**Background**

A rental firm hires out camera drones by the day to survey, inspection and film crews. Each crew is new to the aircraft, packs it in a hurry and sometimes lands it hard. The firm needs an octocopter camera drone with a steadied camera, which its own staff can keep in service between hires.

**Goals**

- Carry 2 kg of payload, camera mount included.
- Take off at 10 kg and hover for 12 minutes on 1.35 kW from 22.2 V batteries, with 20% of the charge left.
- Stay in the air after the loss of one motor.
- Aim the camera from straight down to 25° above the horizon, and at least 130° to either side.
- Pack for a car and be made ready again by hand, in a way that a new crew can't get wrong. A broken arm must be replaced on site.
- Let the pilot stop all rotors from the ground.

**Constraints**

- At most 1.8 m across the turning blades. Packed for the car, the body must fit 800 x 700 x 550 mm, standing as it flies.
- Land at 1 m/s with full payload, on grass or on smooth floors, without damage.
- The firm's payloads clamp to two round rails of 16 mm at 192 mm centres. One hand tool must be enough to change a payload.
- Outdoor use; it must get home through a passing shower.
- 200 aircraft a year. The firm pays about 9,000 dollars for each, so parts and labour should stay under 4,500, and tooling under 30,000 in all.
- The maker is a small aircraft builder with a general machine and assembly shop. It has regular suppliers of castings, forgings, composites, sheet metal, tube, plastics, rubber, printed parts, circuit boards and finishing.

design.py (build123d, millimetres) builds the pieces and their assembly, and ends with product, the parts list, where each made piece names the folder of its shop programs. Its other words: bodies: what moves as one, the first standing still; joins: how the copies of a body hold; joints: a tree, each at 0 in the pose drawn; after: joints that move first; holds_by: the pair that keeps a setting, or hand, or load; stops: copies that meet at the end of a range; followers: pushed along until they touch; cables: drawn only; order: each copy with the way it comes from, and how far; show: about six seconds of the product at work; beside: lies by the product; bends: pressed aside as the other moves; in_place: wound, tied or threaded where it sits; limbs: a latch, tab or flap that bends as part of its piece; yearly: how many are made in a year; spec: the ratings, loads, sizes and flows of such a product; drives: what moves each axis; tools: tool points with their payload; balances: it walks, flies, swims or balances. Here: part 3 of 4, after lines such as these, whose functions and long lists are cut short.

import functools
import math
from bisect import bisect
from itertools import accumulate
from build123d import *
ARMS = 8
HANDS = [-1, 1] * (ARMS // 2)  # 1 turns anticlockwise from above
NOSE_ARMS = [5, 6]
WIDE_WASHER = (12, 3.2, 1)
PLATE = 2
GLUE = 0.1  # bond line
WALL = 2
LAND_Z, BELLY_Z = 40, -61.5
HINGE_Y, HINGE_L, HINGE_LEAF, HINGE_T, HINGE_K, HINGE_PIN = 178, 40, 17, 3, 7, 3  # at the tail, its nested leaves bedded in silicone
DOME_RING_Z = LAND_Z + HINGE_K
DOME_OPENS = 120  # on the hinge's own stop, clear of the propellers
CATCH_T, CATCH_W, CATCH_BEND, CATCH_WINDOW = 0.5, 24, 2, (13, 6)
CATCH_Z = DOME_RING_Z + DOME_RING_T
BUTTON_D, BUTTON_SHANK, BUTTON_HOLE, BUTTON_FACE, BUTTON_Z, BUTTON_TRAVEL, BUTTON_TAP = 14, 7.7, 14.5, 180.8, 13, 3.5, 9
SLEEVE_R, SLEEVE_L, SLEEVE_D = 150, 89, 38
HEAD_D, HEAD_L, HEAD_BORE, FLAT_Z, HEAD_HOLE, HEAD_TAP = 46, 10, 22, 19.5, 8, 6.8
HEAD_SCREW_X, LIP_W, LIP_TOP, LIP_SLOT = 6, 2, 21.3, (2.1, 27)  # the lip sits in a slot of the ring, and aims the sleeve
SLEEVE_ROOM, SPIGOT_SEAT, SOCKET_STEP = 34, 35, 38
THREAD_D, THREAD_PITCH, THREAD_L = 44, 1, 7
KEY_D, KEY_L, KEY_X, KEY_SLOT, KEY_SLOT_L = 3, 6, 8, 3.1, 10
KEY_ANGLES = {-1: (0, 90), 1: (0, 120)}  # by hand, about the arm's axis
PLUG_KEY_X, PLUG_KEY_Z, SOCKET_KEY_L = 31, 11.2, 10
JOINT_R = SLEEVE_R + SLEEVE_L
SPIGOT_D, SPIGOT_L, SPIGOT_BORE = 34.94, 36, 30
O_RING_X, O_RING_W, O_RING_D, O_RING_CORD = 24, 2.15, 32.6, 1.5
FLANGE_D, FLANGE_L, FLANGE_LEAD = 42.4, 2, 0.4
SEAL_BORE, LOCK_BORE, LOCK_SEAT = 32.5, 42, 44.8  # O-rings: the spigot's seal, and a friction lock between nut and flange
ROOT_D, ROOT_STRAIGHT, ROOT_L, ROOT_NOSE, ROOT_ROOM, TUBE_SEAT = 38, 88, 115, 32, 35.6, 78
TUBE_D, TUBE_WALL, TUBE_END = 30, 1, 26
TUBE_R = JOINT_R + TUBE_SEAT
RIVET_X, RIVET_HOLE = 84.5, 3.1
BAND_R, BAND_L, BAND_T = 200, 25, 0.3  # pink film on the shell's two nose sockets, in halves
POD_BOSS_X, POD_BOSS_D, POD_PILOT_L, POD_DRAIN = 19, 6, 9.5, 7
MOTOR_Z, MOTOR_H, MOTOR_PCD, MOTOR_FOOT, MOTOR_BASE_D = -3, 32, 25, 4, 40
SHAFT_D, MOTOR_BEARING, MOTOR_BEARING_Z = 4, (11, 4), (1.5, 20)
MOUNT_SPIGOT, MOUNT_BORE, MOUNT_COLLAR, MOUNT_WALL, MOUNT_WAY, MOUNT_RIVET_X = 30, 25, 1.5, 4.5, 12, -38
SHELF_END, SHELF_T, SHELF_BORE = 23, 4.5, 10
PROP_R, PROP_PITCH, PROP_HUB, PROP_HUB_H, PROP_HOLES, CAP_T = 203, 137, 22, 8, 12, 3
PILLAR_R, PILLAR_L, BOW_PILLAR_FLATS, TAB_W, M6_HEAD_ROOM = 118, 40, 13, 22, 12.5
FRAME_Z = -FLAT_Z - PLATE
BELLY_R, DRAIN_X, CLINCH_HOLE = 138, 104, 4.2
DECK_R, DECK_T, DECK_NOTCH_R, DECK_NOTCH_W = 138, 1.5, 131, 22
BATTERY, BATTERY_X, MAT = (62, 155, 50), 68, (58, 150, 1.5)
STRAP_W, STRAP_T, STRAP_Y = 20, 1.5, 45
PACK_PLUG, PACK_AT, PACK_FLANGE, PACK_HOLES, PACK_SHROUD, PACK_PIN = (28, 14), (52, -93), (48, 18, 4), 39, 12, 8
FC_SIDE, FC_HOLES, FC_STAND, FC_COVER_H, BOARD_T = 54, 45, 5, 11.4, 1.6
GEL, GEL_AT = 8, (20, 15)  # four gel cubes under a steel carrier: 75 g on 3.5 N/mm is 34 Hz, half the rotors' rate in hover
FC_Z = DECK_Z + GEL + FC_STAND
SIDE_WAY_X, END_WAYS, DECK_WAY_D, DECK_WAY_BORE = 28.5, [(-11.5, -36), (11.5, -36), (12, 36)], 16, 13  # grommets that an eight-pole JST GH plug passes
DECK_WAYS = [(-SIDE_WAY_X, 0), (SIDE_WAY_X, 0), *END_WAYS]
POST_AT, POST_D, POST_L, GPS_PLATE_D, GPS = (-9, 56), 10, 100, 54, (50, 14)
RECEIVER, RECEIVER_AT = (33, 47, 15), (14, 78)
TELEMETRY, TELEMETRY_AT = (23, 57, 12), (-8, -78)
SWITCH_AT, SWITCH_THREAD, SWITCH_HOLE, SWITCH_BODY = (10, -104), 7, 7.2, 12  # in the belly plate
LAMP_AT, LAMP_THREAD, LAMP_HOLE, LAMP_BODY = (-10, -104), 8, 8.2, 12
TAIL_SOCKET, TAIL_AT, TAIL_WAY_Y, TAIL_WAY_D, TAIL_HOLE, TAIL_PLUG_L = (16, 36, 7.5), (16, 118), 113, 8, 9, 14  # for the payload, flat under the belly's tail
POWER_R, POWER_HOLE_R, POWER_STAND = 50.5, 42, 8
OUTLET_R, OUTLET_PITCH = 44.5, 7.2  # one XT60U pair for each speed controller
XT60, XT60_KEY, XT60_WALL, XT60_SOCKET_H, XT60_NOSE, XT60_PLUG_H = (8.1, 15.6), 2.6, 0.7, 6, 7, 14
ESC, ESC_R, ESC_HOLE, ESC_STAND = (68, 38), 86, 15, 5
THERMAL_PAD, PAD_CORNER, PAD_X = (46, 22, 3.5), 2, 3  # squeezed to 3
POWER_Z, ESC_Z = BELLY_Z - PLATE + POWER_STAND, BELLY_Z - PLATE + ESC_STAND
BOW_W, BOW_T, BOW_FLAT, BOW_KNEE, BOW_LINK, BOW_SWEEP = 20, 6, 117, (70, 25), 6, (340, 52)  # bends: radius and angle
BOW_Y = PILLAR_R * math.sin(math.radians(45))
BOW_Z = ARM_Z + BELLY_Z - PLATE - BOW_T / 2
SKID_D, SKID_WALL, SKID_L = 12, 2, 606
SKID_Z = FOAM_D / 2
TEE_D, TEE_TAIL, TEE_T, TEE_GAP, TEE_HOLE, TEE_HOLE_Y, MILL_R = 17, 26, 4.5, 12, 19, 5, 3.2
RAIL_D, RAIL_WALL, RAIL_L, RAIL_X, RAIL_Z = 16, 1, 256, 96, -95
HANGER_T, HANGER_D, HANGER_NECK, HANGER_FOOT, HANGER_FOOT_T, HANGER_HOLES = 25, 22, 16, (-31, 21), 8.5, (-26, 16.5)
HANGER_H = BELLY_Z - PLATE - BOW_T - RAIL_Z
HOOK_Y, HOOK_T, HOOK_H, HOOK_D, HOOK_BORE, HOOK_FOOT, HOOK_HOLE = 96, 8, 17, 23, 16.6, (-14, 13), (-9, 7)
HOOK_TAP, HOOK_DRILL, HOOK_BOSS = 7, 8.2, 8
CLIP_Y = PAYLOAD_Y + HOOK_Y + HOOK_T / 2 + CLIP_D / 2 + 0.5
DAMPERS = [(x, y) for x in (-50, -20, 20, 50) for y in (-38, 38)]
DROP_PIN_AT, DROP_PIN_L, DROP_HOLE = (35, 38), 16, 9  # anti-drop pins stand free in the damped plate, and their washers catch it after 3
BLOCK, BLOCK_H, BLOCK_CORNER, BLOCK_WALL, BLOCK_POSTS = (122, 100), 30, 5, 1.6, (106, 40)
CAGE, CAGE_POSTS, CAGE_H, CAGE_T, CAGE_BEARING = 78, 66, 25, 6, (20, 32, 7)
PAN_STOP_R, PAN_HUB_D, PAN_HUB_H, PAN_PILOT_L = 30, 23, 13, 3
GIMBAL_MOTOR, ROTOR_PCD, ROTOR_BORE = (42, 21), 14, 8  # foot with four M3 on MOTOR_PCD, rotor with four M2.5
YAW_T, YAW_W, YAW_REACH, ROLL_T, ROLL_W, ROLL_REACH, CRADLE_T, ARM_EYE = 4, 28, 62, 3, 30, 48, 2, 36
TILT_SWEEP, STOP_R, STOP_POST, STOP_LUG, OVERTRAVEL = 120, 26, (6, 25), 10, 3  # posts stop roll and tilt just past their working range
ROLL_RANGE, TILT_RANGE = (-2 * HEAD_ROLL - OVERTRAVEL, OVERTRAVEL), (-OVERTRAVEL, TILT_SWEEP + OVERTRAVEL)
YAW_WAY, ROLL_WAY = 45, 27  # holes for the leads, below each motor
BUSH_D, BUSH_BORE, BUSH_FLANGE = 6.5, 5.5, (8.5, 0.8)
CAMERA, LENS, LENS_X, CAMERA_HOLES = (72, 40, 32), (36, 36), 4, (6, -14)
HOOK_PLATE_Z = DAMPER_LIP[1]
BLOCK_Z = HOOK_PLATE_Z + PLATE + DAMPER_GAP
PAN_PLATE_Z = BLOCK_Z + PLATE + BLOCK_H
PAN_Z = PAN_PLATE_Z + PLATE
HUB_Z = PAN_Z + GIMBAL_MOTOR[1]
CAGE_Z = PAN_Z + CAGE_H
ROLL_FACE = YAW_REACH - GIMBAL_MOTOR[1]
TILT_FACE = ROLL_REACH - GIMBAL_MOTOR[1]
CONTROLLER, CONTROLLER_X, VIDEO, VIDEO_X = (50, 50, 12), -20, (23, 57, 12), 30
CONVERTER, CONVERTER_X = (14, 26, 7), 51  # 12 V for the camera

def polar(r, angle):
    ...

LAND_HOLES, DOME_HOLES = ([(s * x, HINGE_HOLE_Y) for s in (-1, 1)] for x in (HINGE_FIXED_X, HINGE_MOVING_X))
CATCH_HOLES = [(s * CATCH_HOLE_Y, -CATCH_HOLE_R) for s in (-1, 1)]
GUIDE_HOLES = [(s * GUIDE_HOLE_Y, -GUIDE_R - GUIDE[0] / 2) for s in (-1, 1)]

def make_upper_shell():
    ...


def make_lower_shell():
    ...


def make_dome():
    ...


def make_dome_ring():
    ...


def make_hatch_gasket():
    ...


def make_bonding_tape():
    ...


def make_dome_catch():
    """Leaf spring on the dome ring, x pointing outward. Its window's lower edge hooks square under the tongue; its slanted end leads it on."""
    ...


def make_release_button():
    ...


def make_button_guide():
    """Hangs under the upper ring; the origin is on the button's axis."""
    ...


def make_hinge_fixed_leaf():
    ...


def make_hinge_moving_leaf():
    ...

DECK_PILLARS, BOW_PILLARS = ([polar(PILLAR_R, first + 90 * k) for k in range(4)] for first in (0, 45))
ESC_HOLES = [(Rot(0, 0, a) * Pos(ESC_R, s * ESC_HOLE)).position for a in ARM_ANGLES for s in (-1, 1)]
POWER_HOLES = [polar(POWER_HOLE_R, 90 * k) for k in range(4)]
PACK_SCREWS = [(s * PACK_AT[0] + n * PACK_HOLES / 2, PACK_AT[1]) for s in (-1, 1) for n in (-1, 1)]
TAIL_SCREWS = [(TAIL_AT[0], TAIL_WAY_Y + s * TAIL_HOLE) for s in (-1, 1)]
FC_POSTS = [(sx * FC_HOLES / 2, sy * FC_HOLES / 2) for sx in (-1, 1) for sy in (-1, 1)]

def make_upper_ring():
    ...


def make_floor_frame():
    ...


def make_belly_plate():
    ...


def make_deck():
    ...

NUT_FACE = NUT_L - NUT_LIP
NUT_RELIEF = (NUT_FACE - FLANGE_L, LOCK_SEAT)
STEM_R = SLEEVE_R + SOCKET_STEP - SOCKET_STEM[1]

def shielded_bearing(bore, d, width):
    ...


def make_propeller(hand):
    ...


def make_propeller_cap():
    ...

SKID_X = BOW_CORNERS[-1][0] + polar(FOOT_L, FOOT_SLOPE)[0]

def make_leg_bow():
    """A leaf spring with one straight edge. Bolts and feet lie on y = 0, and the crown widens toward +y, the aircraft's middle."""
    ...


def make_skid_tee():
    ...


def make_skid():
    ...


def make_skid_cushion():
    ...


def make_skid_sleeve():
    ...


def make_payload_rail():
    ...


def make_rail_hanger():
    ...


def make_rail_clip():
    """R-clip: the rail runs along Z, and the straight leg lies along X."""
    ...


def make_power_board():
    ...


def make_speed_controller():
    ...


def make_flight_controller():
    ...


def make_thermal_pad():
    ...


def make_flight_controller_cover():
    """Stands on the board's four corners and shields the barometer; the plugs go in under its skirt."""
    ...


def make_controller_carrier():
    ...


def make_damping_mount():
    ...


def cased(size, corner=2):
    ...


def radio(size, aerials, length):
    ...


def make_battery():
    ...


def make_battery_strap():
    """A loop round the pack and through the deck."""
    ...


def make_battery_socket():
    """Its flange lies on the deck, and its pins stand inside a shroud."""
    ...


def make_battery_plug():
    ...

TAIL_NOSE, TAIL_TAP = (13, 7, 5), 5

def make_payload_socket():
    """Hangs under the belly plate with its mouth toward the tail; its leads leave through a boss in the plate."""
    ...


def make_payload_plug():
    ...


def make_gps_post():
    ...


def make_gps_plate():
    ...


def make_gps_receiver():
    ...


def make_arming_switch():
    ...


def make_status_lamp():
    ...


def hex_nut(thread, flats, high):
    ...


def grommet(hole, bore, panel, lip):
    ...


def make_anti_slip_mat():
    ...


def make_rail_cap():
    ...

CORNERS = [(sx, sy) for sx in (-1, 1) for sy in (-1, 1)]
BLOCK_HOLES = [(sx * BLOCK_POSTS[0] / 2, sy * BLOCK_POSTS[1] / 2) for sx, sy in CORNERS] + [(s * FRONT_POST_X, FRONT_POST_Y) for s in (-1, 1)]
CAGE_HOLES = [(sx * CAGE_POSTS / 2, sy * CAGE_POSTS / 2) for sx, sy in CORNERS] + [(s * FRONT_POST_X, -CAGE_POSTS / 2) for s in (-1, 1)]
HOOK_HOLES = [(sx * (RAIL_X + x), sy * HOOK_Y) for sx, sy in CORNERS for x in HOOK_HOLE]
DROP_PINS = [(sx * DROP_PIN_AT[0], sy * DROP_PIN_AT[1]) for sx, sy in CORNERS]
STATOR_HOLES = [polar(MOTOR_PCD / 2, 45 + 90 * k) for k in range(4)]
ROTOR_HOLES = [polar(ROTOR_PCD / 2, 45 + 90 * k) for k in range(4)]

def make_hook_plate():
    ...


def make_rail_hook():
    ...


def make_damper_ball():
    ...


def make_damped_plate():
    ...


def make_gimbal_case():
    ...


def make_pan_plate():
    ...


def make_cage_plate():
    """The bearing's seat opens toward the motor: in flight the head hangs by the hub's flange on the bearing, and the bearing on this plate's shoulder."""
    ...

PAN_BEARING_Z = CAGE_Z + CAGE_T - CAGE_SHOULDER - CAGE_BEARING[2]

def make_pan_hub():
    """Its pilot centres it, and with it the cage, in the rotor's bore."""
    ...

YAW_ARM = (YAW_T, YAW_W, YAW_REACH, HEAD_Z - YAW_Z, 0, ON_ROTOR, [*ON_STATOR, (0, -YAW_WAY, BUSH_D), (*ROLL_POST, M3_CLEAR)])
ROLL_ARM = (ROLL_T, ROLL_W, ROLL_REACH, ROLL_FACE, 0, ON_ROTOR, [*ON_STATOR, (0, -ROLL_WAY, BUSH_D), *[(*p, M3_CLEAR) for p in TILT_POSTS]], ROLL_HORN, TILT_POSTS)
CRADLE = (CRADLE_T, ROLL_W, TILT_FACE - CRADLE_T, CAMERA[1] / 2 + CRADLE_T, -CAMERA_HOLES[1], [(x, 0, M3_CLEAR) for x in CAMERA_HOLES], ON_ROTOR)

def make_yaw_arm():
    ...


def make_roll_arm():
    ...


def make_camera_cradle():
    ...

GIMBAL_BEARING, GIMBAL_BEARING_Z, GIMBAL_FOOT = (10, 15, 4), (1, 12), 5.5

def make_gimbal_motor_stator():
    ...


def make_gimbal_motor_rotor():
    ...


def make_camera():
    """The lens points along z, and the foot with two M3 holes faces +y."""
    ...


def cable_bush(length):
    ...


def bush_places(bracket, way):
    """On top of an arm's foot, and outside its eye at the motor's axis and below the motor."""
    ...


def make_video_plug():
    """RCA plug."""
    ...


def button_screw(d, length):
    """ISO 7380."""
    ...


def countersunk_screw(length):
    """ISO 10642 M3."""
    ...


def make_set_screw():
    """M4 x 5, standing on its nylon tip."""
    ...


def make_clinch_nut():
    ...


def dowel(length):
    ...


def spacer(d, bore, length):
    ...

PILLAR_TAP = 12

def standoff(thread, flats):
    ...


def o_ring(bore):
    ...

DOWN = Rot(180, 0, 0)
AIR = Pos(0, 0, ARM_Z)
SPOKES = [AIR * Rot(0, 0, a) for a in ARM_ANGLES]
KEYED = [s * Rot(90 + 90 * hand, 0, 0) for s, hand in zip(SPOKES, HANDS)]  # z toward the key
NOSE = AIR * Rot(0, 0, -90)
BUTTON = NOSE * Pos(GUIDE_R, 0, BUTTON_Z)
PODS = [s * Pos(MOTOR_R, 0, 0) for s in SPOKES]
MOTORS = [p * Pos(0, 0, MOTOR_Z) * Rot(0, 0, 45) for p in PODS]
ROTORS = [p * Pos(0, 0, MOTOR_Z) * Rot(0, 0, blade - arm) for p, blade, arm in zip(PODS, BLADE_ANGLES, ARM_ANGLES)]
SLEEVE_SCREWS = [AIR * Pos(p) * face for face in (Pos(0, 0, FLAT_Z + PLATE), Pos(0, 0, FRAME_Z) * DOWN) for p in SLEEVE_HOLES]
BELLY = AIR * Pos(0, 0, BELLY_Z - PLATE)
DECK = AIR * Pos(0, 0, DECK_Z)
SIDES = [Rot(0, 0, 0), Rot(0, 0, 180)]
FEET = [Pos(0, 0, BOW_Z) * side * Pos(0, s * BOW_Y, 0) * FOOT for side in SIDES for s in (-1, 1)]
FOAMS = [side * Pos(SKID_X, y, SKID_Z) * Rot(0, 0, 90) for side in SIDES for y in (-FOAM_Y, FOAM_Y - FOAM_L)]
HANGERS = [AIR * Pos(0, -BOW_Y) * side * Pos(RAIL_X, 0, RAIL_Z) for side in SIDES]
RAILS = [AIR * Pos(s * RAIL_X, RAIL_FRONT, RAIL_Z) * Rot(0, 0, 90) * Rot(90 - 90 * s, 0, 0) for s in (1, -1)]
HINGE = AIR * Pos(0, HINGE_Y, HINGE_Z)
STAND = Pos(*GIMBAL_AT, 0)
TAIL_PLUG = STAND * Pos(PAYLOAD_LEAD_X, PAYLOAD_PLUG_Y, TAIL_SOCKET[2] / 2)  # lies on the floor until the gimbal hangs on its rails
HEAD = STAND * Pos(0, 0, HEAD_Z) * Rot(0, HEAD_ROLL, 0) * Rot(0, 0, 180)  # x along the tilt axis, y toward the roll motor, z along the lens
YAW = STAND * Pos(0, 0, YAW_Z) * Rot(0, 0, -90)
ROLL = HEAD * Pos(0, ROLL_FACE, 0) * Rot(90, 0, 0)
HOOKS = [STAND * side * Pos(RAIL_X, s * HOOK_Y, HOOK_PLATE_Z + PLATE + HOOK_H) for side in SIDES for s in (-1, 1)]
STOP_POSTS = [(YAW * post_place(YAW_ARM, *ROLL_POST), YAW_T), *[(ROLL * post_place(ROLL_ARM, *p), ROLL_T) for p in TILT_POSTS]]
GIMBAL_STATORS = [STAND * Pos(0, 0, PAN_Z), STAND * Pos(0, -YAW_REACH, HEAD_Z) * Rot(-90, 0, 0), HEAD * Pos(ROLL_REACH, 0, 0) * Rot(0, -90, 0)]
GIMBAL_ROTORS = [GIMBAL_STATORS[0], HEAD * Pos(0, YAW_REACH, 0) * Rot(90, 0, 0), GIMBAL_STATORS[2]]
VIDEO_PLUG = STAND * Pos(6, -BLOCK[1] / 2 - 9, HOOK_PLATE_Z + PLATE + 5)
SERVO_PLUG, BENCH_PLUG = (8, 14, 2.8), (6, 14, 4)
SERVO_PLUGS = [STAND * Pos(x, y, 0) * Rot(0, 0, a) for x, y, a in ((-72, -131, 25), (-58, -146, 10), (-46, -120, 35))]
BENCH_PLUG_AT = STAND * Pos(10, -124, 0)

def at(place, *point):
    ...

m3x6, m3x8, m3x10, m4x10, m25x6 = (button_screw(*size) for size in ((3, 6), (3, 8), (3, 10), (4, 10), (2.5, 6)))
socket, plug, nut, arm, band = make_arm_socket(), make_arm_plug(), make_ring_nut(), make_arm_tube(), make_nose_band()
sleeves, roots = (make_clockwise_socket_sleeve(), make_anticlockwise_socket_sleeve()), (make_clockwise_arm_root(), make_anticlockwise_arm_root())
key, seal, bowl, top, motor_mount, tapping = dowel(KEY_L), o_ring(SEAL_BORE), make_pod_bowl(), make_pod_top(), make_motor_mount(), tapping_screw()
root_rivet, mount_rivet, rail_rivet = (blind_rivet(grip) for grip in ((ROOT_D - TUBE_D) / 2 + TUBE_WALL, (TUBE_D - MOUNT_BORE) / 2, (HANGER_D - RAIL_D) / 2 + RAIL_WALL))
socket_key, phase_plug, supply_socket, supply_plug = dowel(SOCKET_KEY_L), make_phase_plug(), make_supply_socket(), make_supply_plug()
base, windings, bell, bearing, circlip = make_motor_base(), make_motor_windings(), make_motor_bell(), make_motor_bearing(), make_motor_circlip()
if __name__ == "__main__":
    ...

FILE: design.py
    clockwise, anticlockwise, cap, cap_screw = make_propeller(-1), make_propeller(1), make_propeller_cap(), countersunk_screw(16)
    pillar, pad, esc, esc_stand, power_stand = standoff(4, 7), make_thermal_pad(), make_speed_controller(), spacer(CLINCH_HOLE, 3, ESC_STAND), spacer(CLINCH_HOLE, 3, POWER_STAND)
    bow, tee, skid, cushion, foam, rail, hanger, rail_screw = make_leg_bow(), make_skid_tee(), make_skid(), make_skid_cushion(), make_skid_sleeve(), make_payload_rail(), make_rail_hanger(), make_set_screw()
    battery, strap, battery_socket, battery_plug, mount = make_battery(), make_battery_strap(), make_battery_socket(), make_battery_plug(), make_damping_mount()
    hook, ball, block_post, cage_post, servo_plug = make_rail_hook(), make_damper_ball(), spacer(6, 3, BLOCK_H), spacer(6, 3, CAGE_H), cased(SERVO_PLUG, 0.8)
    stator, rotor, gimbal_bearing = make_gimbal_motor_stator(), make_gimbal_motor_rotor(), shielded_bearing(*GIMBAL_BEARING)
    deck_grommet, mat, rail_cap, clip = grommet(DECK_WAY_D, DECK_WAY_BORE, DECK_T, 1.5), make_anti_slip_mat(), make_rail_cap(), make_rail_clip()
    nut_lock, bow_pillar, washer, m3_nut, clinch_nut = o_ring(LOCK_BORE), standoff(6, BOW_PILLAR_FLATS), spacer(*WIDE_WASHER), hex_nut(3, 5.5, 2.4), make_clinch_nut()
    carrier_stand, drop_pin, stop_post = spacer(CLINCH_HOLE, 3, FC_STAND), spacer(6, 3, DROP_PIN_L), spacer(STOP_POST[0], 3, STOP_POST[1])
    packs = [DECK * Pos(s * PACK_AT[0], PACK_AT[1]) for s in (-1, 1)]
    cage_seat = STAND * Pos(0, 0, PAN_BEARING_Z)
    assembly = Compound(children=[
        BELLY * make_belly_plate(),  # Belly plate-1
        BELLY * Pos(0, 0, PLATE) * make_bonding_tape(),  # Bonding tape-1
        AIR * make_lower_shell(),  # Lower shell-1
        AIR * make_upper_shell(),  # Upper shell-1
        AIR * Pos(0, 0, FRAME_Z) * make_floor_frame(),  # Floor frame-1
        AIR * Pos(0, 0, FLAT_Z) * make_upper_ring(),  # Upper ring-1
        *[s * Pos(SLEEVE_R, 0, 0) * sleeves[0] for s in KEYED[::2]],  # Clockwise socket sleeve
        *[s * Pos(SLEEVE_R, 0, 0) * sleeves[1] for s in KEYED[1::2]],  # Anticlockwise socket sleeve
        *[s * Pos(SLEEVE_R + HEAD_SCREW_X, 0, FLAT_Z - SOCKET_KEY_L) * socket_key for s in KEYED],  # Socket key
        *[place * m3x8 for place in SLEEVE_SCREWS],  # Sleeve screw, thread lock
        *[s * Pos(SLEEVE_R + SOCKET_STEP, 0, 0) * socket for s in KEYED],  # Arm socket
        *[s * Pos(STEM_R, 0, 0) * Rot(0, 0, 180) * phase_plug for s in KEYED],  # Phase plug
        *[BELLY * Pos(*p, PLATE) * pillar for p in DECK_PILLARS],  # Pillar
        *[BELLY * Pos(*p, PLATE) * bow_pillar for p in BOW_PILLARS],  # Bow pillar
        *[BELLY * Pos(*p) * DOWN * m4x10 for p in DECK_PILLARS],  # Belly screw, thread lock
        *[AIR * Pos(*p, -FLAT_Z) * button_screw(6, 10) for p in BOW_PILLARS],  # Frame screw, thread lock
        BELLY * Pos(*TAIL_AT) * make_payload_socket(),  # Payload socket-1
        *[BELLY * Pos(*p, PLATE) * m3x6 for p in TAIL_SCREWS],  # Tail screw, nylon patch
        TAIL_PLUG * make_payload_plug(),  # Payload plug-1
        *[BELLY * Pos(p) * esc_stand for p in ESC_HOLES],  # Controller standoff
        *[s * Pos(ESC_R + PAD_X, 0, BELLY_Z) * pad for s in SPOKES],  # Thermal pad
        *[s * Pos(ESC_R, 0, ESC_Z) * esc for s in SPOKES],  # Speed controller
        *[AIR * Pos(p) * Pos(0, 0, ESC_Z + BOARD_T) * m3x6 for p in ESC_HOLES],  # Controller screw, thread lock
        *[BELLY * Pos(*p) * power_stand for p in POWER_HOLES],  # Power board standoff
        AIR * Pos(0, 0, POWER_Z) * make_power_board(),  # Power board-1
        *[AIR * Pos(*p, POWER_Z + BOARD_T) * m3x6 for p in POWER_HOLES],  # Power board screw, thread lock
        *[s * Pos(OUTLET_R, 0, POWER_Z + BOARD_T) * supply_socket for s in SPOKES],  # Supply socket
        *[s * Pos(OUTLET_R, 0, POWER_Z + BOARD_T + XT60_SOCKET_H) * supply_plug for s in SPOKES],  # Supply plug
        AIR * Pos(0, 0, -FLAT_Z) * make_deck(),  # Deck-1
        *[DECK * Pos(*p) * m4x10 for p in DECK_PILLARS],  # Deck screw, nylon patch
        *[DECK * Pos(*p) * deck_grommet for p in DECK_WAYS],  # Deck grommet
        *[DECK * Pos(s * BATTERY_X, 0) * mat for s in (-1, 1)],  # Anti-slip mat
        *[DECK * Pos(sx * GEL_AT[0], sy * GEL_AT[1]) * mount for sx, sy in CORNERS],  # Damping mount
        DECK * Pos(0, 0, GEL) * make_controller_carrier(),  # Controller carrier-1
        *[DECK * Pos(*p, GEL) * carrier_stand for p in FC_POSTS],  # Carrier standoff
        AIR * Pos(0, 0, FC_Z) * make_flight_controller(),  # Flight controller-1
        AIR * Pos(0, 0, FC_Z + BOARD_T) * make_flight_controller_cover(),  # Flight controller cover-1

        *[AIR * Pos(*p, FC_Z + BOARD_T + FC_COVER_H) * button_screw(3, 16) for p in FC_POSTS],  # Cover screw, thread lock
        DECK * Pos(*POST_AT) * Rot(0, -90, 0) * make_gps_post(),  # GPS post-1
        DECK * Pos(*POST_AT, POST_L) * make_gps_plate(),  # GPS plate-1
        *[DECK * Pos(*POST_AT) * place * m4x10 for place in (Pos(0, 0, -DECK_T) * DOWN, Pos(0, 0, POST_L + DECK_T))],  # Post screw, thread lock
        DECK * Pos(*POST_AT, POST_L + DECK_T) * make_gps_receiver(),  # GPS receiver-1
        DECK * Pos(*RECEIVER_AT) * radio(RECEIVER, [(-9, 17), (9, 17)], 70),  # Radio receiver-1
        DECK * Pos(*TELEMETRY_AT) * radio(TELEMETRY, [(0, -22)], 80),  # Telemetry radio-1
        BELLY * Pos(*SWITCH_AT) * DOWN * make_arming_switch(),  # Arming switch-1
        BELLY * Pos(*SWITCH_AT) * DOWN * hex_nut(SWITCH_THREAD, 10, 2),  # Switch nut-1
        BELLY * Pos(*LAMP_AT) * DOWN * make_status_lamp(),  # Status lamp-1
        BELLY * Pos(*LAMP_AT, PLATE) * hex_nut(LAMP_THREAD, 10, 2),  # Lamp nut-1
        *[place * battery_socket for place in packs],  # Battery socket
        *[DECK * Pos(*p, -DECK_T) * DOWN * clinch_nut for p in PACK_SCREWS],  # Socket nut
        *[DECK * Pos(*p, PACK_FLANGE[2]) * m3x8 for p in PACK_SCREWS],  # Socket screw, nylon patch
        *[place * Pos(0, 0, PACK_SHROUD) * battery_plug for place in packs],  # Battery plug
        *[DECK * Pos(s * BATTERY_X, 0, MAT[2]) * battery for s in (-1, 1)],  # Battery
        *[DECK * Pos(sx * BATTERY_X, sy * STRAP_Y) * strap for sx, sy in CORNERS],  # Battery strap
        AIR * Pos(0, 0, LAND_Z) * make_hatch_gasket(),  # Hatch gasket-1
        BUTTON * make_button_guide(),  # Button guide-1
        *[AIR * Pos(*p, FLAT_Z + PLATE) * tapping for p in GUIDE_HOLES],  # Guide screw
        BUTTON * make_release_button(),  # Release button-1
        BUTTON * Rot(0, -90, 0) * washer,  # Button washer-1
        BUTTON * Rot(0, -90, 0) * Pos(0, 0, WIDE_WASHER[2]) * m3x8,  # Button screw, nylon patch-1
        NOSE * Pos(0, 0, CATCH_Z) * make_dome_catch(),  # Dome catch-1
        *[AIR * Pos(*p, DOME_RING_Z) * DOWN * m3x8 for p in CATCH_HOLES],  # Catch screw, nylon patch
        *[AIR * Pos(*p, CATCH_Z + CATCH_T) * m3_nut for p in CATCH_HOLES],  # Catch nut
        HINGE * make_hinge_fixed_leaf(),  # Hinge fixed leaf-1
        HINGE * make_hinge_moving_leaf(),  # Hinge moving leaf-1
        *[AIR * Pos(*p, LAND_Z + HINGE_T) * countersunk_screw(8) for p in LAND_HOLES],  # Hinge screw, nylon patch
        *[AIR * Pos(*p, LAND_Z - WALL) * DOWN * m3_nut for p in LAND_HOLES],  # Hinge nut
        AIR * Pos(0, 0, DOME_RING_Z) * make_dome_ring(),  # Dome ring-1
        *[AIR * Pos(*p, DOME_RING_Z - HINGE_T) * DOWN * countersunk_screw(10) for p in DOME_HOLES],  # Dome screw, nylon patch
        *[AIR * Pos(*p, CATCH_Z) * m3_nut for p in DOME_HOLES],  # Dome nut
        AIR * make_dome(),  # Dome-1
        *[s * Pos(JOINT_R, 0, 0) * roots[0] for s in KEYED[::2]],  # Clockwise arm root
        *[s * Pos(JOINT_R, 0, 0) * roots[1] for s in KEYED[1::2]],  # Anticlockwise arm root
        *[s * Pos(JOINT_R - KEY_X, 0, 0) * Rot(angle, 0, 0) * Pos(0, 0, SPIGOT_BORE / 2) * key for s, hand in zip(KEYED, HANDS) for angle in KEY_ANGLES[hand]],  # Arm key
        *[s * Pos(JOINT_R - PLUG_KEY_X, 0, PLUG_KEY_Z) * key for s in KEYED],  # Plug key
        *[s * Pos(JOINT_R - O_RING_X, 0, 0) * Rot(0, 90, 0) * seal for s in SPOKES],  # Spigot O-ring
        *[s * Pos(JOINT_R + FLANGE_L / 2, 0, 0) * Rot(0, 90, 0) * nut_lock for s in SPOKES],  # Nut O-ring
        *[s * Pos(JOINT_R - SPIGOT_L, 0, 0) * plug for s in KEYED],  # Arm plug
        *[s * Pos(JOINT_R + FLANGE_L - NUT_FACE, 0, 0) * nut for s in SPOKES],  # Ring nut
        *[s * Pos(TUBE_R, 0, 0) * arm for s in KEYED],  # Arm tube
        *[s * Pos(JOINT_R + RIVET_X, -ROOT_D / 2, 0) * Rot(90, 0, 0) * root_rivet for s in KEYED],  # Arm rivet
        *[SPOKES[k] * half * Pos(BAND_R, 0, 0) * band for k in NOSE_ARMS for half in (Pos(), DOWN)],  # Nose band
        *[p * bowl for p in PODS],  # Pod bowl
        *[p * top for p in PODS],  # Pod top
        *[p * motor_mount for p in PODS],  # Motor mount
        *[p * Pos(MOUNT_RIVET_X, s * TUBE_D / 2, 0) * Rot(-90 * s, 0, 0) * mount_rivet for p in PODS for s in (-1, 1)],  # Mount rivet
        *[p * Pos(POD_BOSS_X, 0, MOTOR_Z) * tapping for p in PODS],  # Pod screw
        *[m * Pos(*polar(MOTOR_PCD / 2, 90 * k), -SHELF_T) * DOWN * m3x8 for m in MOTORS for k in range(4)],  # Motor screw, thread lock
        *[m * base for m in MOTORS],  # Motor base
        *[m * windings for m in MOTORS],  # Motor windings
        *[m * Pos(0, 0, z) * bearing for m in MOTORS for z in MOTOR_BEARING_Z],  # Motor bearing
        *[r * bell for r in ROTORS],  # Motor bell
        *[r * Pos(0, 0, MOTOR_BEARING_Z[0] - 0.68) * circlip for r in ROTORS],  # Motor circlip
        *[r * Pos(0, 0, MOTOR_H) * clockwise for r in ROTORS[::2]],  # Clockwise propeller
        *[r * Pos(0, 0, MOTOR_H) * anticlockwise for r in ROTORS[1::2]],  # Anticlockwise propeller
        *[r * Pos(0, 0, MOTOR_H + PROP_HUB_H) * cap for r in ROTORS],  # Propeller cap
        *[r * Pos(s * PROP_HOLES / 2, 0, MOTOR_H + PROP_HUB_H + CAP_T) * cap_screw for r in ROTORS for s in (-1, 1)],  # Cap screw, thread lock
        *[side * Pos(0, -BOW_Y, BOW_Z) * bow for side in SIDES],  # Leg bow
        *[BELLY * Pos(*p, -BOW_T) * DOWN * button_screw(6, 16) for p in BOW_PILLARS],  # Bow screw, thread lock
        *[f * Pos(0, BOW_W / 2, 0) * Rot(90, 0, 0) * tee for f in FEET],  # Skid tee
        *[f * Pos(BOW_T / 2, s * TEE_HOLE_Y, TEE_HOLE) * Rot(0, 90, 0) * m3x10 for f in FEET for s in (-1, 1)],  # Tee screw, thread lock
        *[side * Pos(SKID_X, -SKID_L / 2, SKID_Z) * Rot(0, 0, 90) * skid for side in SIDES],  # Skid
        *[place * cushion for place in FOAMS],  # Skid cushion
        *[place * foam for place in FOAMS],  # Skid sleeve
        *[h * Pos(0, HANGER_T / 2, 0) * Rot(90, 0, 0) * hanger for h in HANGERS],  # Rail hanger
        *[h * Pos(x, 0, HANGER_H - HANGER_FOOT_T) * DOWN * button_screw(4, 14) for h in HANGERS for x in HANGER_HOLES],  # Hanger screw, thread lock
        *[r * rail for r in RAILS],  # Payload rail
        *[h * Pos(HANGER_D / 2, 0, 0) * Rot(0, 90, 0) * rail_rivet for h in HANGERS],  # Rail rivet
        *[r * end * rail_cap for r in RAILS for end in (Pos(), Pos(RAIL_L, 0, 0) * Rot(0, 0, 180))],  # Rail cap
        *[AIR * Pos(0, CLIP_Y) * side * Pos(RAIL_X, 0, RAIL_Z) * Rot(90, 0, 180) * clip for side in SIDES],  # Rail clip
        STAND * Pos(0, 0, HOOK_PLATE_Z) * make_hook_plate(),  # Hook plate-1
        *[h * Pos(0, HOOK_T / 2, 0) * Rot(90, 0, 0) * hook for h in HOOKS],  # Rail hook
        *[STAND * Pos(*p, HOOK_PLATE_Z) * DOWN * m3x8 for p in HOOK_HOLES],  # Hook screw, thread lock
        *[h * Pos(HOOK_BORE / 2, 0, 0) * Rot(0, 90, 0) * rail_screw for h in HOOKS],  # Rail set screw, nylon patch
        *[STAND * Pos(*p) * ball for p in DAMPERS],  # Damper ball
        STAND * Pos(0, 0, BLOCK_Z) * make_damped_plate(),  # Damped plate-1
        *[STAND * Pos(*p, HOOK_PLATE_Z + PLATE) * drop_pin for p in DROP_PINS],  # Anti-drop pin
        *[STAND * Pos(*p, HOOK_PLATE_Z + PLATE + DROP_PIN_L) * washer for p in DROP_PINS],  # Anti-drop washer
        *[STAND * Pos(*p, HOOK_PLATE_Z) * place * m3x8 for place in (DOWN, Pos(0, 0, PLATE + DROP_PIN_L + WIDE_WASHER[2])) for p in DROP_PINS],  # Anti-drop screw, thread lock
        *[STAND * Pos(*p, BLOCK_Z + PLATE) * block_post for p in BLOCK_HOLES],  # Block post
        *[STAND * Pos(*p) * place * m3x8 for place in (Pos(0, 0, BLOCK_Z) * DOWN, Pos(0, 0, PAN_Z)) for p in BLOCK_HOLES],  # Block screw, thread lock
        STAND * Pos(CONTROLLER_X, 0, BLOCK_Z + PLATE) * cased(CONTROLLER),  # Gimbal controller-1
        STAND * Pos(VIDEO_X, 0, BLOCK_Z + PLATE) * cased(VIDEO),  # Video transmitter-1
        STAND * Pos(CONVERTER_X, 0, BLOCK_Z + PLATE) * cased(CONVERTER, 1),  # Camera converter-1
        STAND * Pos(0, 0, BLOCK_Z + PLATE) * make_gimbal_case(),  # Gimbal case-1
        STAND * Pos(0, 0, PAN_PLATE_Z) * make_pan_plate(),  # Pan plate-1
        *[place * stator for place in GIMBAL_STATORS],  # Gimbal motor stator
        *[place * Pos(0, 0, z) * gimbal_bearing for place in GIMBAL_STATORS for z in GIMBAL_BEARING_Z],  # Gimbal motor bearing
        *[place * rotor for place in GIMBAL_ROTORS],  # Gimbal motor rotor
        *[GIMBAL_STATORS[0] * Pos(*p, -PLATE) * DOWN * m3x6 for p in STATOR_HOLES],  # Pan motor screw, thread lock
        *[GIMBAL_STATORS[1] * Pos(*p, -YAW_T) * DOWN * m3x8 for p in STATOR_HOLES],  # Roll motor screw, thread lock
        *[GIMBAL_STATORS[2] * Pos(*p, -ROLL_T) * DOWN * m3x6 for p in STATOR_HOLES],  # Tilt motor screw, thread lock
        *[STAND * Pos(*p, PAN_Z) * cage_post for p in CAGE_HOLES[:4]],  # Cage post
        *[STAND * Pos(*p, PAN_Z) * cage_post for p in CAGE_HOLES[4:]],  # Front post
        *[STAND * Pos(*p) * place * m3x10 for place in (Pos(0, 0, PAN_PLATE_Z) * DOWN, Pos(0, 0, CAGE_Z + CAGE_T)) for p in CAGE_HOLES],  # Cage screw, thread lock
        STAND * Pos(0, 0, CAGE_Z + CAGE_T) * Rot(0, 180, 0) * make_cage_plate(),  # Cage plate-1
        STAND * Pos(0, PAN_STOP_R, CAGE_Z) * dowel(12),  # Pan stop pin-1
        cage_seat * spacer(CAGE_BEARING[1], 24.2, CAGE_BEARING[2]),  # Pan bearing outer ring-1
        cage_seat * spacer(23.8, CAGE_BEARING[0], CAGE_BEARING[2]),  # Pan bearing inner ring-1
        STAND * Pos(0, 0, HUB_Z) * Rot(0, -90, 0) * make_pan_hub(),  # Pan hub-1
        YAW * make_yaw_arm(),  # Yaw arm-1
        *[YAW * Pos(*p, YAW_T) * button_screw(2.5, 20) for p in ROTOR_HOLES],  # Yaw arm screw, thread lock
        ROLL * make_roll_arm(),  # Roll arm-1
        *[GIMBAL_ROTORS[1] * Pos(*p, GIMBAL_MOTOR[1] + ROLL_T) * m25x6 for p in ROTOR_HOLES],  # Roll arm screw, thread lock
        *[place * stop_post for place, _ in STOP_POSTS],  # Stop post
        *[place * Pos(0, 0, -thick) * DOWN * m3x10 for place, thick in STOP_POSTS],  # Stop screw, thread lock
        HEAD * Pos(0, CRADLE[3], 0) * Rot(90, 0, 0) * make_camera_cradle(),  # Camera cradle-1
        *[GIMBAL_ROTORS[2] * Pos(*p, GIMBAL_MOTOR[1] + CRADLE_T) * m25x6 for p in ROTOR_HOLES],  # Cradle screw, thread lock
        *[place * cable_bush(PLATE) for place in (STAND * Pos(0, 0, PAN_PLATE_Z) * DOWN, GIMBAL_ROTORS[2] * Pos(0, 0, GIMBAL_MOTOR[1] + CRADLE_T))],  # Thin cable bush
        *[ROLL * place * cable_bush(ROLL_T) for place in bush_places(ROLL_ARM, ROLL_WAY)],  # Medium cable bush
        *[YAW * place * cable_bush(YAW_T) for place in bush_places(YAW_ARM, YAW_WAY)],  # Thick cable bush
        HEAD * make_camera(),  # Camera-1
        *[HEAD * Pos(x, CRADLE[3], 0) * Rot(-90, 0, 0) * m3x6 for x in CAMERA_HOLES],  # Camera screw, nylon patch
        HEAD * Pos(-10, 0, -CAMERA[2] / 2) * DOWN * cased((18, 14, 4)),  # Camera sensor-1
        VIDEO_PLUG * make_video_plug(),  # Video plug-1
        *[place * servo_plug for place in SERVO_PLUGS],  # Servo plug
        BENCH_PLUG_AT * cased(BENCH_PLUG, 0.8),  # Bench plug-1
    ])


# ---------------------------------------------------------------- Product

def copies(name, last, first=1):
    return [f"{name}-{k}" for k in range(first, last + 1)]


def share(name, k, each):
    """The copies of a piece that belong to arm, rail or gimbal motor k."""
    return copies(name, each * k, each * (k - 1) + 1)


def locked(name):
    return f"{name} screw, thread lock"


def patched(name):
    """A screw that is undone in service, or that lies in a plastic which thread lock would crack."""
    return f"{name} screw, nylon patch"


def put(names, way=(0, 0, 1), travel=40):
    return {"put": [names] if isinstance(names, str) else names, "from": list(way), "travel": travel}


def way_of(place, *way):
    return list(Vector(at(place, *way)) - place.position)


def tapped(d, pitch, *ends):
    return [{"male": False, "d": d, "pitch": pitch, "from": list(a), "to": list(b)} for a, b in ends]


def made(name, material, finish, **more):
    return {name: {"folder": name.lower().replace(" ", "_").replace("-", "_"), "material": material, "finish": finish, **more}}


def bought(name, sold_as, material, finish, grams, **more):
    return {name: {"bought": sold_as, "material": material, "finish": finish, "grams": grams, **more}}


def screws(size, *names):
    return {name: {"bought": size, "finish": "blackened steel"} for name in names}


def motor_unit(k):
    return [f"Motor base-{k}", f"Motor windings-{k}", f"Motor bell-{k}", f"Motor circlip-{k}", *share("Motor bearing", k, 2)]


def gimbal_motor(k):
    return [f"Gimbal motor stator-{k}", f"Gimbal motor rotor-{k}", *share("Gimbal motor bearing", k, 2)]


def handed(name, k):
    """The copy on arm k of a piece that differs by rotor direction."""
    return f"{'Anticlockwise' if HANDS[k - 1] > 0 else 'Clockwise'} {name}-{(k + 1) // 2}"


def propeller(k):
    return handed("propeller", k)


def arm_steps(k):
    out, back, keyed = way_of(SPOKES[k - 1], 1, 0, 0), way_of(SPOKES[k - 1], -1, 0, 0), way_of(KEYED[k - 1], 0, 0, 1)
    keys = [put(name, way_of(KEYED[k - 1] * Rot(angle, 0, 0), 0, 0, 1)) for name, angle in zip(share("Arm key", k, 2), KEY_ANGLES[HANDS[k - 1]])]
    rivets = [put(name, way_of(SPOKES[k - 1], 0, side, 0), 15) for name, side in zip(share("Mount rivet", k, 2), (-1, 1))]
    steps = [{"put": [handed("arm root", k)]}, *keys, put(f"Plug key-{k}", keyed), put(f"Spigot O-ring-{k}", back), put(f"Arm plug-{k}", back),
             {"group": f"nut {k}", "steps": [{"put": [f"Ring nut-{k}"]}, put(f"Nut O-ring-{k}", back, 20)]}, put(f"@nut {k}", out, 140),
             put(f"Arm tube-{k}", out, 60), put(f"Arm rivet-{k}", way_of(KEYED[k - 1], 0, -1, 0)), put(f"Motor mount-{k}", out), *rivets,
             put(f"Pod bowl-{k}", BELOW), put(f"Pod screw-{k}"), put(motor_unit(k)), put(share(locked("Motor"), k, 4), BELOW), put(f"Pod top-{k}", ABOVE, 50)]
    return [{"group": f"arm {k}", "steps": steps}, put(f"@arm {k}", out, 70)]


def rail_steps(k):
    outward = way_of(SIDES[k - 1], 1, 0, 0)
    steps = [{"put": [f"Rail hanger-{k}"]}, put(f"Payload rail-{k}", AFT), put(f"Rail rivet-{k}", outward, 15), put(f"Rail cap-{2 * k - 1}", FORE, 20), put(f"Rail cap-{2 * k}", AFT, 20)]
    return [{"group": f"rail {k}", "steps": steps}, put(f"@rail {k}", BELOW), put(share(locked("Hanger"), k, 2), BELOW), put(f"Rail clip-{k}", outward, 50)]


ABOVE, BELOW, FORE, AFT = (0, 0, 1), (0, 0, -1), (0, -1, 0), (0, 1, 0)
EACH = range(1, ARMS + 1)
ALU, SHEET, BLACK, GLOSS = "aluminium 6061-T6", "aluminium 5052-H32", "black anodised", "gloss black paint"
MOTOR = "brushless outrunner motor 4014, 400 KV, 22.2 V 650 W, shaft 4, two 694ZZ bearings"
GIMBAL_DRIVE = "brushless gimbal motor 3510, hollow shaft, with magnetic encoder, 0.2 N m"
HINGE_NAME = f"constant torque hinge 40 x 34, 0.8 N m, nested leaves, with a stop at {DOME_OPENS} degrees"
HOOK_THREADS = (tapped(3, 0.5, *[((x, -HOOK_H, HOOK_T / 2), (x, HOOK_TAP - HOOK_H, HOOK_T / 2)) for x in HOOK_HOLE])
                + tapped(4, 0.7, ((HOOK_FOOT[1], 0, HOOK_T / 2), (HOOK_BORE / 2, 0, HOOK_T / 2))))
PILLAR_ENDS = ((0, 0, 0), (0, 0, PILLAR_TAP)), ((0, 0, PILLAR_L), (0, 0, PILLAR_L - PILLAR_TAP))
PACK_COUPLER = "QS8-S anti-spark connector pair, two poles with 8 mm contacts, 150 A"
SUPPLY_COUPLER = "XT60U connector pair, two poles, keyed, 60 A"
PAYLOAD_COUPLER = "XT30 (2+2) connector pair, two poles of 15 A and two signal pins, keyed"
LONG_RIVET = "blind rivet 3 x 8, dome, aluminium, grip 3.5 to 5"
COUPLER = "three-pole round bullet connector 40 A, keyed"
TILT_AXIS, TO_ROLL_MOTOR = way_of(HEAD, 1, 0, 0), way_of(HEAD, 0, 1, 0)
AWAY = [-v for v in TILT_AXIS]
spin = lambda turns: {f"rotor {k}": 360 * turns for k in EACH}

product = {
    "name": "Octocopter camera drone",
    "yearly": 200,
    "pieces": {
        **made("Upper shell", "PC", "gloss black plastic"), **made("Lower shell", "PC", "gloss black plastic"), **made("Dome", "ASA", "gloss white plastic"),
        **made("Dome ring", "phenolic laminate", "#7d9c86 plastic"), **made("Hatch gasket", "foam", "black foam"),
        **made("Bonding tape", "foam", "grey foam"), **made("Anti-slip mat", "silicone", "black rubber"),
        **made("Dome catch", "stainless spring steel 301", "stainless steel", flexible=True),
        **made("Release button", ALU, BLACK, threads=tapped(3, 0.5, ((0, 0, 0), (BUTTON_TAP, 0, 0)))), **made("Button guide", "PA12", "black plastic"),
        **made("Belly plate", ALU, BLACK), **made("Floor frame", ALU, BLACK), **made("Deck", ALU, BLACK), **made("Upper ring", ALU, BLACK),
        **{name: piece for hand in ("Clockwise", "Anticlockwise") for name, piece in made(f"{hand} socket sleeve", ALU, BLACK, threads=[
            {"male": True, "d": THREAD_D, "pitch": THREAD_PITCH, "from": [SLEEVE_L, 0, 0], "to": [SLEEVE_L - THREAD_L, 0, 0]}]).items()},
        **made("Ring nut", ALU, BLACK, threads=tapped(THREAD_D, THREAD_PITCH, ((0, 0, 0), (NUT_RELIEF[0], 0, 0)))),
        **made("Clockwise arm root", ALU, GLOSS), **made("Anticlockwise arm root", ALU, GLOSS), **made("Arm tube", ALU, GLOSS), **made("Motor mount", ALU, BLACK), **made("Propeller cap", ALU, BLACK),
        **made("Pod bowl", "ASA", "gloss black plastic"), **made("Pod top", "ASA", "gloss black plastic"),
        **made("Leg bow", "aluminium 7075-T6", BLACK), **made("Skid", ALU, BLACK), **made("Skid tee", ALU, BLACK), **made("Payload rail", ALU, BLACK), **made("Rail hanger", ALU, BLACK),
        **made("Skid cushion", "foam", "#d8c322 foam"), **made("Skid sleeve", "foam", "black foam"),
        **made("Power board", "FR4", "black"), **made("Speed controller", "FR4", "black"), **made("Flight controller", "FR4", "green"),
        **made("Thermal pad", "silicone", "light blue silicone"), **made("Flight controller cover", "PA12", "dark grey plastic"),
        **made("Controller carrier", "galvanised steel DX51D", "zinc steel"), **made("GPS post", ALU, BLACK), **made("GPS plate", ALU, BLACK),
        **made("Rail hook", ALU, BLACK, threads=HOOK_THREADS),
        **made("Hook plate", ALU, BLACK), **made("Damped plate", ALU, BLACK), **made("Pan plate", ALU, BLACK),
        **made("Gimbal case", "PA12", "black plastic"), **made("Cage plate", ALU, BLACK), **made("Pan hub", ALU, BLACK),
        **made("Yaw arm", SHEET, BLACK), **made("Roll arm", SHEET, BLACK), **made("Camera cradle", SHEET, BLACK),
        **bought("Motor base", MOTOR, "aluminium 7075", BLACK, 18, threads=tapped(3, 0.5, *[((*polar(MOTOR_PCD / 2, 90 * k), 0), (*polar(MOTOR_PCD / 2, 90 * k), MOTOR_FOOT)) for k in range(4)])),
        **bought("Motor windings", MOTOR, "copper on silicon steel", "copper", 80),
        **bought("Motor bell", MOTOR, "aluminium and steel", BLACK, 66, threads=tapped(3, 0.5, *[((s * PROP_HOLES / 2, 0, MOTOR_H), (s * PROP_HOLES / 2, 0, MOTOR_H - 6)) for s in (-1, 1)])),
        **bought("Motor bearing", MOTOR, "bearing steel", "steel", 1.7), **bought("Motor circlip", MOTOR, "spring steel", "blackened steel", 0.1),
        **bought("Clockwise propeller", "carbon fibre propeller 16 x 5.4 inch, clockwise", "carbon fibre", "#2b2c2e plastic", 30),
        **bought("Anticlockwise propeller", "carbon fibre propeller 16 x 5.4 inch, anticlockwise", "carbon fibre", "#2b2c2e plastic", 30),
        **bought("Arm socket", f"{COUPLER}, bulkhead socket open at both ends", "brass in PA6", "black plastic", 26), **bought("Arm plug", f"{COUPLER}, plug", "brass in PA6", "black plastic", 10),
        **bought("Phase plug", f"{COUPLER}, cable plug", "brass in PA6", "black plastic", 6),
        **bought("Supply socket", SUPPLY_COUPLER, "brass in PA6", "yellow plastic", 3.2), **bought("Supply plug", SUPPLY_COUPLER, "brass in PA6", "yellow plastic", 3.4),
        **bought("Payload socket", PAYLOAD_COUPLER, "brass in PA6", "black plastic", 6,
                 threads=tapped(3, 0.5, *[((0, y - TAIL_AT[1], 0), (0, y - TAIL_AT[1], -TAIL_TAP)) for _, y in TAIL_SCREWS])),
        **bought("Payload plug", PAYLOAD_COUPLER, "brass in PA6", "black plastic", 3),
        **bought("Arm rivet", LONG_RIVET, "aluminium AlMg3.5", BLACK, 0.4, set=True), **bought("Rail rivet", LONG_RIVET, "aluminium AlMg3.5", BLACK, 0.4, set=True),
        **bought("Mount rivet", "blind rivet 3 x 6, dome, aluminium, grip 1.5 to 3.5", "aluminium AlMg3.5", BLACK, 0.3, set=True),
        **bought("Rail clip", "R-clip 3.2 mm, for 12 to 16 mm pin, DIN11024, stainless A2", "spring steel", "stainless steel", 9, flexible=True),
        **bought(patched("Rail set"), "set screw with nylon tip M4 x 5, socket 2", "steel, 45H", "blackened steel", 0.25,
                 threads=[{"male": True, "d": 4, "pitch": 0.7, "from": [0, 0, 1], "to": [0, 0, 5]}]),
        **bought("Nose band", "self-adhesive polyester film 65 x 25, pink", "PET", "#ff3d96 plastic", 0.7, flexible=True),
        **bought("Pillar", "hexagon standoff M4 x 40, female-female, 7 across flats, aluminium", "aluminium", "aluminium", 3.8, threads=tapped(4, 0.7, *PILLAR_ENDS)),
        **bought("Bow pillar", f"hexagon standoff M6 x 40, female-female, {BOW_PILLAR_FLATS} across flats, aluminium", "aluminium 2011-T3", "aluminium", 14.6, threads=tapped(6, 1, *PILLAR_ENDS)),
        **bought("Block post", "aluminium round spacer M3 x 30, threaded, outside 6", "aluminium", "aluminium", 1.8, threads=tapped(3, 0.5, ((0, 0, 0), (0, 0, BLOCK_H)))),
        **bought("Cage post", "brass round spacer M3 x 25, threaded, outside 6", "brass", "brass", 4.6, threads=tapped(3, 0.5, ((0, 0, 0), (0, 0, CAGE_H)))),
        **bought("Front post", "aluminium round spacer M3 x 25, threaded, outside 6", "aluminium", "aluminium", 1.5, threads=tapped(3, 0.5, ((0, 0, 0), (0, 0, CAGE_H)))),
        **bought("Stop post", "aluminium round spacer M3 x 25, threaded, outside 6", "aluminium", BLACK, 1.5, threads=tapped(3, 0.5, ((0, 0, 0), (0, 0, STOP_POST[1])))),
        **bought("Anti-drop pin", "aluminium round spacer M3 x 16, threaded, outside 6", "aluminium", BLACK, 1, threads=tapped(3, 0.5, ((0, 0, 0), (0, 0, DROP_PIN_L)))),
        **{name: piece for part in ("Anti-drop", "Button") for name, piece in bought(f"{part} washer", "wide washer 3.2 x 12 x 1, stainless A2", "stainless steel", "stainless steel", 0.8).items()},
        **bought("Deck grommet", "rubber grommet for a 16 mm hole, 16 x 13, 1.5 mm panel", "rubber", "black rubber", 0.7, flexible=True),
        **bought("Rail cap", "ribbed end plug for tube 16 x 1", "LDPE", "black plastic", 0.9, flexible=True),
        **{name: piece for part, thick in (("Thin", PLATE), ("Medium", ROLL_T), ("Thick", YAW_T))
           for name, piece in bought(f"{part} cable bush", f"nylon shoulder bush {BUSH_D - GLUE:g} x {BUSH_BORE} x {thick}", "PA6", "black plastic", 0.1).items()},
        **bought("Hinge fixed leaf", HINGE_NAME, "aluminium", BLACK, 6), **bought("Hinge moving leaf", HINGE_NAME, "aluminium", BLACK, 5),
        **bought("Battery", "lithium polymer battery 6S 22.2 V 8 Ah 25C, with balance lead and thermistor", "lithium polymer", "#39424f plastic", 1020),
        **bought("Battery strap", "hook-and-loop battery strap 20 x 300", "fabric", "red fabric", 5, flexible=True),
        **bought("Battery socket", PACK_COUPLER, "brass in PA6", "black plastic", 22), **bought("Battery plug", PACK_COUPLER, "brass in PA6", "black plastic", 18),
        **bought("Damping mount", "silicone gel damping pad 8 x 8 x 8, self-adhesive on both faces, 0.9 N/mm", "silicone", "light blue silicone", 0.5),
        **bought("GPS receiver", "GPS receiver module with compass, 5 V", "ABS", "black plastic", 32),
        **bought("Radio receiver", "radio control receiver 2.4 GHz, 5 V, with a serial output and a switched output", "ABS", "black plastic", 17),
        **bought("Telemetry radio", "telemetry radio module 433 MHz, 5 V", "ABS", "dark grey plastic", 22),
        **bought("Arming switch", "latching panel push button switch 7 mm, 24 V 1 A", "PA6", "red plastic", 3,
                 threads=[{"male": True, "d": SWITCH_THREAD, "pitch": 0.75, "from": [0, 0, 4], "to": [0, 0, -PLATE]}]),
        **bought("Switch nut", "panel nut M7 x 0.75", "brass", "nickel", 0.6, threads=tapped(SWITCH_THREAD, 0.75, ((0, 0, 0), (0, 0, 2)))),

        **bought("Status lamp", "panel LED 8 mm, green, 2.1 V 20 mA", "brass", "green plastic", 3,
                 threads=[{"male": True, "d": LAMP_THREAD, "pitch": 0.75, "from": [0, 0, 0], "to": [0, 0, -LAMP_BODY]}]),
        **bought("Lamp nut", "panel nut M8 x 0.75", "brass", "nickel", 0.6, threads=tapped(LAMP_THREAD, 0.75, ((0, 0, 0), (0, 0, 2)))),
        **bought("Damper ball", "silicone gimbal damping ball 15 x 19, 200 g", "silicone", "black rubber", 2, flexible=True),
        **bought("Camera converter", "step-down converter module, 14 to 30 V in, 12 V 2 A out", "ABS", "dark grey plastic", 5),
        **bought("Gimbal controller", "three-axis brushless gimbal controller 8 to 26 V, 1.5 A a motor", "ABS", "black plastic", 28),
        **bought("Video transmitter", "video transmitter 5.8 GHz with its antenna, 7 to 26 V", "ABS", "dark grey plastic", 22),
        **bought("Gimbal motor stator", GIMBAL_DRIVE, "aluminium, copper and silicon steel", BLACK, 52, threads=tapped(3, 0.5, *[((*p, 0), (*p, 5)) for p in STATOR_HOLES])),
        **bought("Gimbal motor rotor", GIMBAL_DRIVE, "aluminium and steel", BLACK, 36, threads=tapped(2.5, 0.45, *[((*p, GIMBAL_MOTOR[1]), (*p, GIMBAL_MOTOR[1] - 4.7)) for p in ROTOR_HOLES])),
        **bought("Gimbal motor bearing", GIMBAL_DRIVE, "bearing steel", "steel", 2),
        **bought("Camera", "zoom video camera 1080p, 12 V", "ABS", "black plastic", 150, threads=tapped(3, 0.5, *[((x, CAMERA[1] / 2, 0), (x, CAMERA[1] / 2 - 6, 0)) for x in CAMERA_HOLES])),
        **bought("Camera sensor", "inertial sensor module, 3.3 V", "ABS", "black plastic", 2),
        **bought("Video plug", "RCA video plug", "PVC", "#e6c21e plastic", 5), **bought("Servo plug", "servo plug, three poles", "PA6", "black plastic", 0.4),
        **bought("Bench plug", "JST RCY plug, two poles", "PA6", "dark red plastic", 0.5),
        "Controller standoff": {"bought": f"STANDOFF M3x{ESC_STAND}"}, "Power board standoff": {"bought": f"STANDOFF M3x{POWER_STAND}"},
        "Carrier standoff": {"bought": f"STANDOFF M3x{FC_STAND}"}, "Socket nut": {"bought": "CLINCH M3"},
        "Arm key": {"bought": "ISO2338 3x6"}, "Plug key": {"bought": "ISO2338 3x6"}, "Socket key": {"bought": "ISO2338 3x10"}, "Pan stop pin": {"bought": "ISO2338 3x12"},
        "Spigot O-ring": {"bought": f"ORING {SEAL_BORE}x{O_RING_CORD}"}, "Nut O-ring": {"bought": f"ORING {LOCK_BORE}x{O_RING_CORD}"},
        "Pan bearing outer ring": {"bought": "BEARING 6804"}, "Pan bearing inner ring": {"bought": "BEARING 6804"},
        **screws("ISO4032 M3", "Hinge nut", "Dome nut", "Catch nut"), **screws("ISO10642 M3x8", patched("Hinge")), **screws("ISO10642 M3x10", patched("Dome")),
        **screws("ISO7380 M3x6", *map(locked, ("Controller", "Power board", "Pan motor", "Tilt motor")), patched("Camera"), patched("Tail")),
        **screws("ISO7380 M3x8", *map(locked, ("Sleeve", "Motor", "Hook", "Anti-drop", "Block", "Roll motor")), *map(patched, ("Socket", "Catch", "Button"))),
        **screws("ISO7380 M3x10", *map(locked, ("Tee", "Cage", "Stop"))),
        **screws("ISO7380 M3x16", locked("Cover")), **screws("ISO10642 M3x16", locked("Cap")),
        **screws("ISO7380 M4x10", *map(locked, ("Belly", "Post")), patched("Deck")), **screws("ISO7380 M4x14", locked("Hanger")),
        **screws("ISO7380 M6x10", locked("Frame")), **screws("ISO7380 M6x16", locked("Bow")),
        **screws("ISO7380 M2.5x6", locked("Roll arm"), locked("Cradle")), **screws("ISO7380 M2.5x20", locked("Yaw arm")),
        **screws("TAPPING 2.9x13", "Pod screw", "Guide screw"),
    },
    "bodies": {
        "frame": ["Belly plate-1"],
        "dome": ["Dome-1", "Dome ring-1", "Hinge moving leaf-1", "Dome catch-1", *[name for part in (patched("Dome"), patched("Catch"), "Dome nut", "Catch nut") for name in copies(part, 2)]],
        "button": ["Release button-1", "Button washer-1", patched("Button") + "-1"],
        **{f"rotor {k}": [f"Motor bell-{k}", f"Motor circlip-{k}", propeller(k), f"Propeller cap-{k}", *share(locked("Cap"), k, 2)] for k in EACH},
        "gimbal pan": ["Gimbal motor rotor-1", "Pan hub-1", "Pan bearing inner ring-1", "Yaw arm-1", *copies(locked("Yaw arm"), 4), "Gimbal motor stator-2",
                       *share("Gimbal motor bearing", 2, 2), *copies(locked("Roll motor"), 4), *copies("Thick cable bush", 3), "Stop post-1", locked("Stop") + "-1"],
        "gimbal roll": ["Gimbal motor rotor-2", "Roll arm-1", *copies(locked("Roll arm"), 4), "Gimbal motor stator-3", *share("Gimbal motor bearing", 3, 2),
                        *copies(locked("Tilt motor"), 4), *copies("Medium cable bush", 3), *copies("Stop post", 3, 2), *copies(locked("Stop"), 3, 2)],
        "gimbal tilt": ["Gimbal motor rotor-3", "Camera cradle-1", *copies(locked("Cradle"), 4), "Camera-1", *copies(patched("Camera"), 2), "Camera sensor-1", "Thin cable bush-2"],
    },
    "joins": [
        # Receivers, radios, the gimbal's electronics and the sensor sit on double-sided foam tape
        *[[f"{a}-1", f"{b}-1", "glue"] for a, b in (("Upper shell", "Lower shell"), ("Lower shell", "Bonding tape"), ("Bonding tape", "Belly plate"),
                                                    ("Hatch gasket", "Upper shell"), ("Dome", "Dome ring"),
                                                    ("GPS receiver", "GPS plate"), ("Radio receiver", "Deck"), ("Telemetry radio", "Deck"), ("Gimbal controller", "Damped plate"),
                                                    ("Video transmitter", "Damped plate"), ("Camera converter", "Damped plate"), ("Camera sensor", "Camera"))],
        *[[f"{shell} shell-1", handed("socket sleeve", k), "glue"] for shell in ("Upper", "Lower") for k in EACH],
        *[[f"{a}-{k}", handed(b, k), "glue"] for k in EACH for a, b in (("Arm socket", "socket sleeve"), ("Arm plug", "arm root"), ("Arm tube", "arm root"))],
        *[[f"{a}-{k}", f"{b}-{k}", "glue"] for k in EACH for a, b in (("Pod bowl", "Arm tube"),
                                                                      ("Motor mount", "Arm tube"), ("Pod top", "Arm tube"), ("Pod top", "Pod bowl"))],
        *[[name, handed("arm root", k), "press"] for k in EACH for name in [*share("Arm key", k, 2), f"Plug key-{k}"]],
        *[[f"Socket key-{k}", handed("socket sleeve", k), "press"] for k in EACH],
        # Blind rivets are set by their mandrels
        *[[f"Arm rivet-{k}", f"Arm tube-{k}", "stake"] for k in EACH], *[[name, f"Motor mount-{k}", "stake"] for k in EACH for name in share("Mount rivet", k, 2)],
        *[[f"{a}-{k}", f"Payload rail-{k}", how] for k in (1, 2) for a, how in (("Rail hanger", "glue"), ("Rail rivet", "stake"), ("Rail clip", "clamp"))],
        *[[name, other, "glue"] for nut, other in (("Hinge nut", "Upper shell-1"), ("Dome nut", "Dome ring-1"), ("Catch nut", "Dome catch-1")) for name in copies(nut, 2)],
        *[[name, other, "glue"] for name in copies("Damping mount", 4) for other in ("Deck-1", "Controller carrier-1")],
        *[[f"Supply socket-{k}", "Power board-1", "solder"] for k in EACH],
        *[[f"Thermal pad-{k}", "Belly plate-1", "glue"] for k in EACH], *[[name, "Deck-1", "glue"] for name in copies("Anti-slip mat", 2)],
        *[[name, "Deck-1", "snap"] for name in copies("Deck grommet", 5)], *[[f"Rail cap-{k}", f"Payload rail-{(k + 1) // 2}", "press"] for k in range(1, 5)],
        ["Thin cable bush-1", "Pan plate-1", "glue"], ["Thin cable bush-2", "Camera cradle-1", "glue"],
        *[[name, "Roll arm-1", "glue"] for name in copies("Medium cable bush", 3)], *[[name, "Yaw arm-1", "glue"] for name in copies("Thick cable bush", 3)],
        *[[f"Nose band-{k}", f"{'Upper' if k % 2 else 'Lower'} shell-1", "glue"] for k in range(1, 5)],
        # Standoffs and nuts are clinched
        *[[name, "Belly plate-1", "press"] for name in copies("Controller standoff", 2 * ARMS) + copies("Power board standoff", 4)],
        *[[name, other, "press"] for part, other in (("Carrier standoff", "Controller carrier-1"), ("Socket nut", "Deck-1")) for name in copies(part, 4)],
        *[[f"{a}-{k}", f"Skid-{(k + 1) // 2}", "glue"] for k in range(1, 5) for a in ("Skid tee", "Skid cushion")],
        *[[f"Skid sleeve-{k}", f"Skid cushion-{k}", "glue"] for k in range(1, 5)],
        # Plugs go in by hand and are held by their spring contacts
        *[[f"{a} plug-{k}", f"{b} socket-{k}", "press"] for a, b, count in (("Battery", "Battery", 2), ("Supply", "Supply", ARMS), ("Phase", "Arm", ARMS))
          for k in range(1, count + 1)],
        *[[f"Battery strap-{k}", other, "tie"] for k in range(1, 5) for other in ("Deck-1", f"Battery-{(k + 1) // 2}")],  # closed by hook and loop
        *[[name, other, "snap"] for name in copies("Damper ball", 8) for other in ("Hook plate-1", "Damped plate-1")],
        ["Video plug-1", "Hook plate-1", "rests"],
        ["Pan stop pin-1", "Cage plate-1", "press"], ["Pan bearing outer ring-1", "Cage plate-1", "press"], ["Pan bearing inner ring-1", "Pan hub-1", "press"],
    ],
    "joints": [
        *[{"name": f"rotor {k}", "type": "hinge", "on": "frame", "moves": f"rotor {k}", "at": at(MOTORS[k - 1], 0, 0, 0), "axis": [0, 0, HANDS[k - 1]]} for k in EACH],
        {"name": "pan", "type": "hinge", "on": "frame", "moves": "gimbal pan", "at": at(STAND, 0, 0, HUB_Z), "axis": [0, 0, 1], "range": [-148, 148]},
        {"name": "roll", "type": "hinge", "on": "gimbal pan", "moves": "gimbal roll", "at": at(HEAD, 0, ROLL_FACE, 0), "axis": [0, 1, 0], "range": list(ROLL_RANGE)},
        {"name": "tilt", "type": "hinge", "on": "gimbal roll", "moves": "gimbal tilt", "at": at(HEAD, TILT_FACE, 0, 0), "axis": TILT_AXIS, "range": list(TILT_RANGE)},
        {"name": "release", "type": "slide", "on": "frame", "moves": "button", "at": at(BUTTON, 0, 0, 0), "axis": list(AFT), "range": [0, BUTTON_TRAVEL]},
        # Once the catch is off its tongue, the gasket lifts the dome's nose by about 4 and a finger takes it by its rim
        {"name": "dome", "type": "hinge", "on": "frame", "moves": "dome", "at": at(HINGE, 0, 0, 0), "axis": [-1, 0, 0], "range": [0, DOME_OPENS], "after": {"release": BUTTON_TRAVEL},
         "holds_by": ["Hinge fixed leaf-1", "Hinge moving leaf-1"]},
    ],
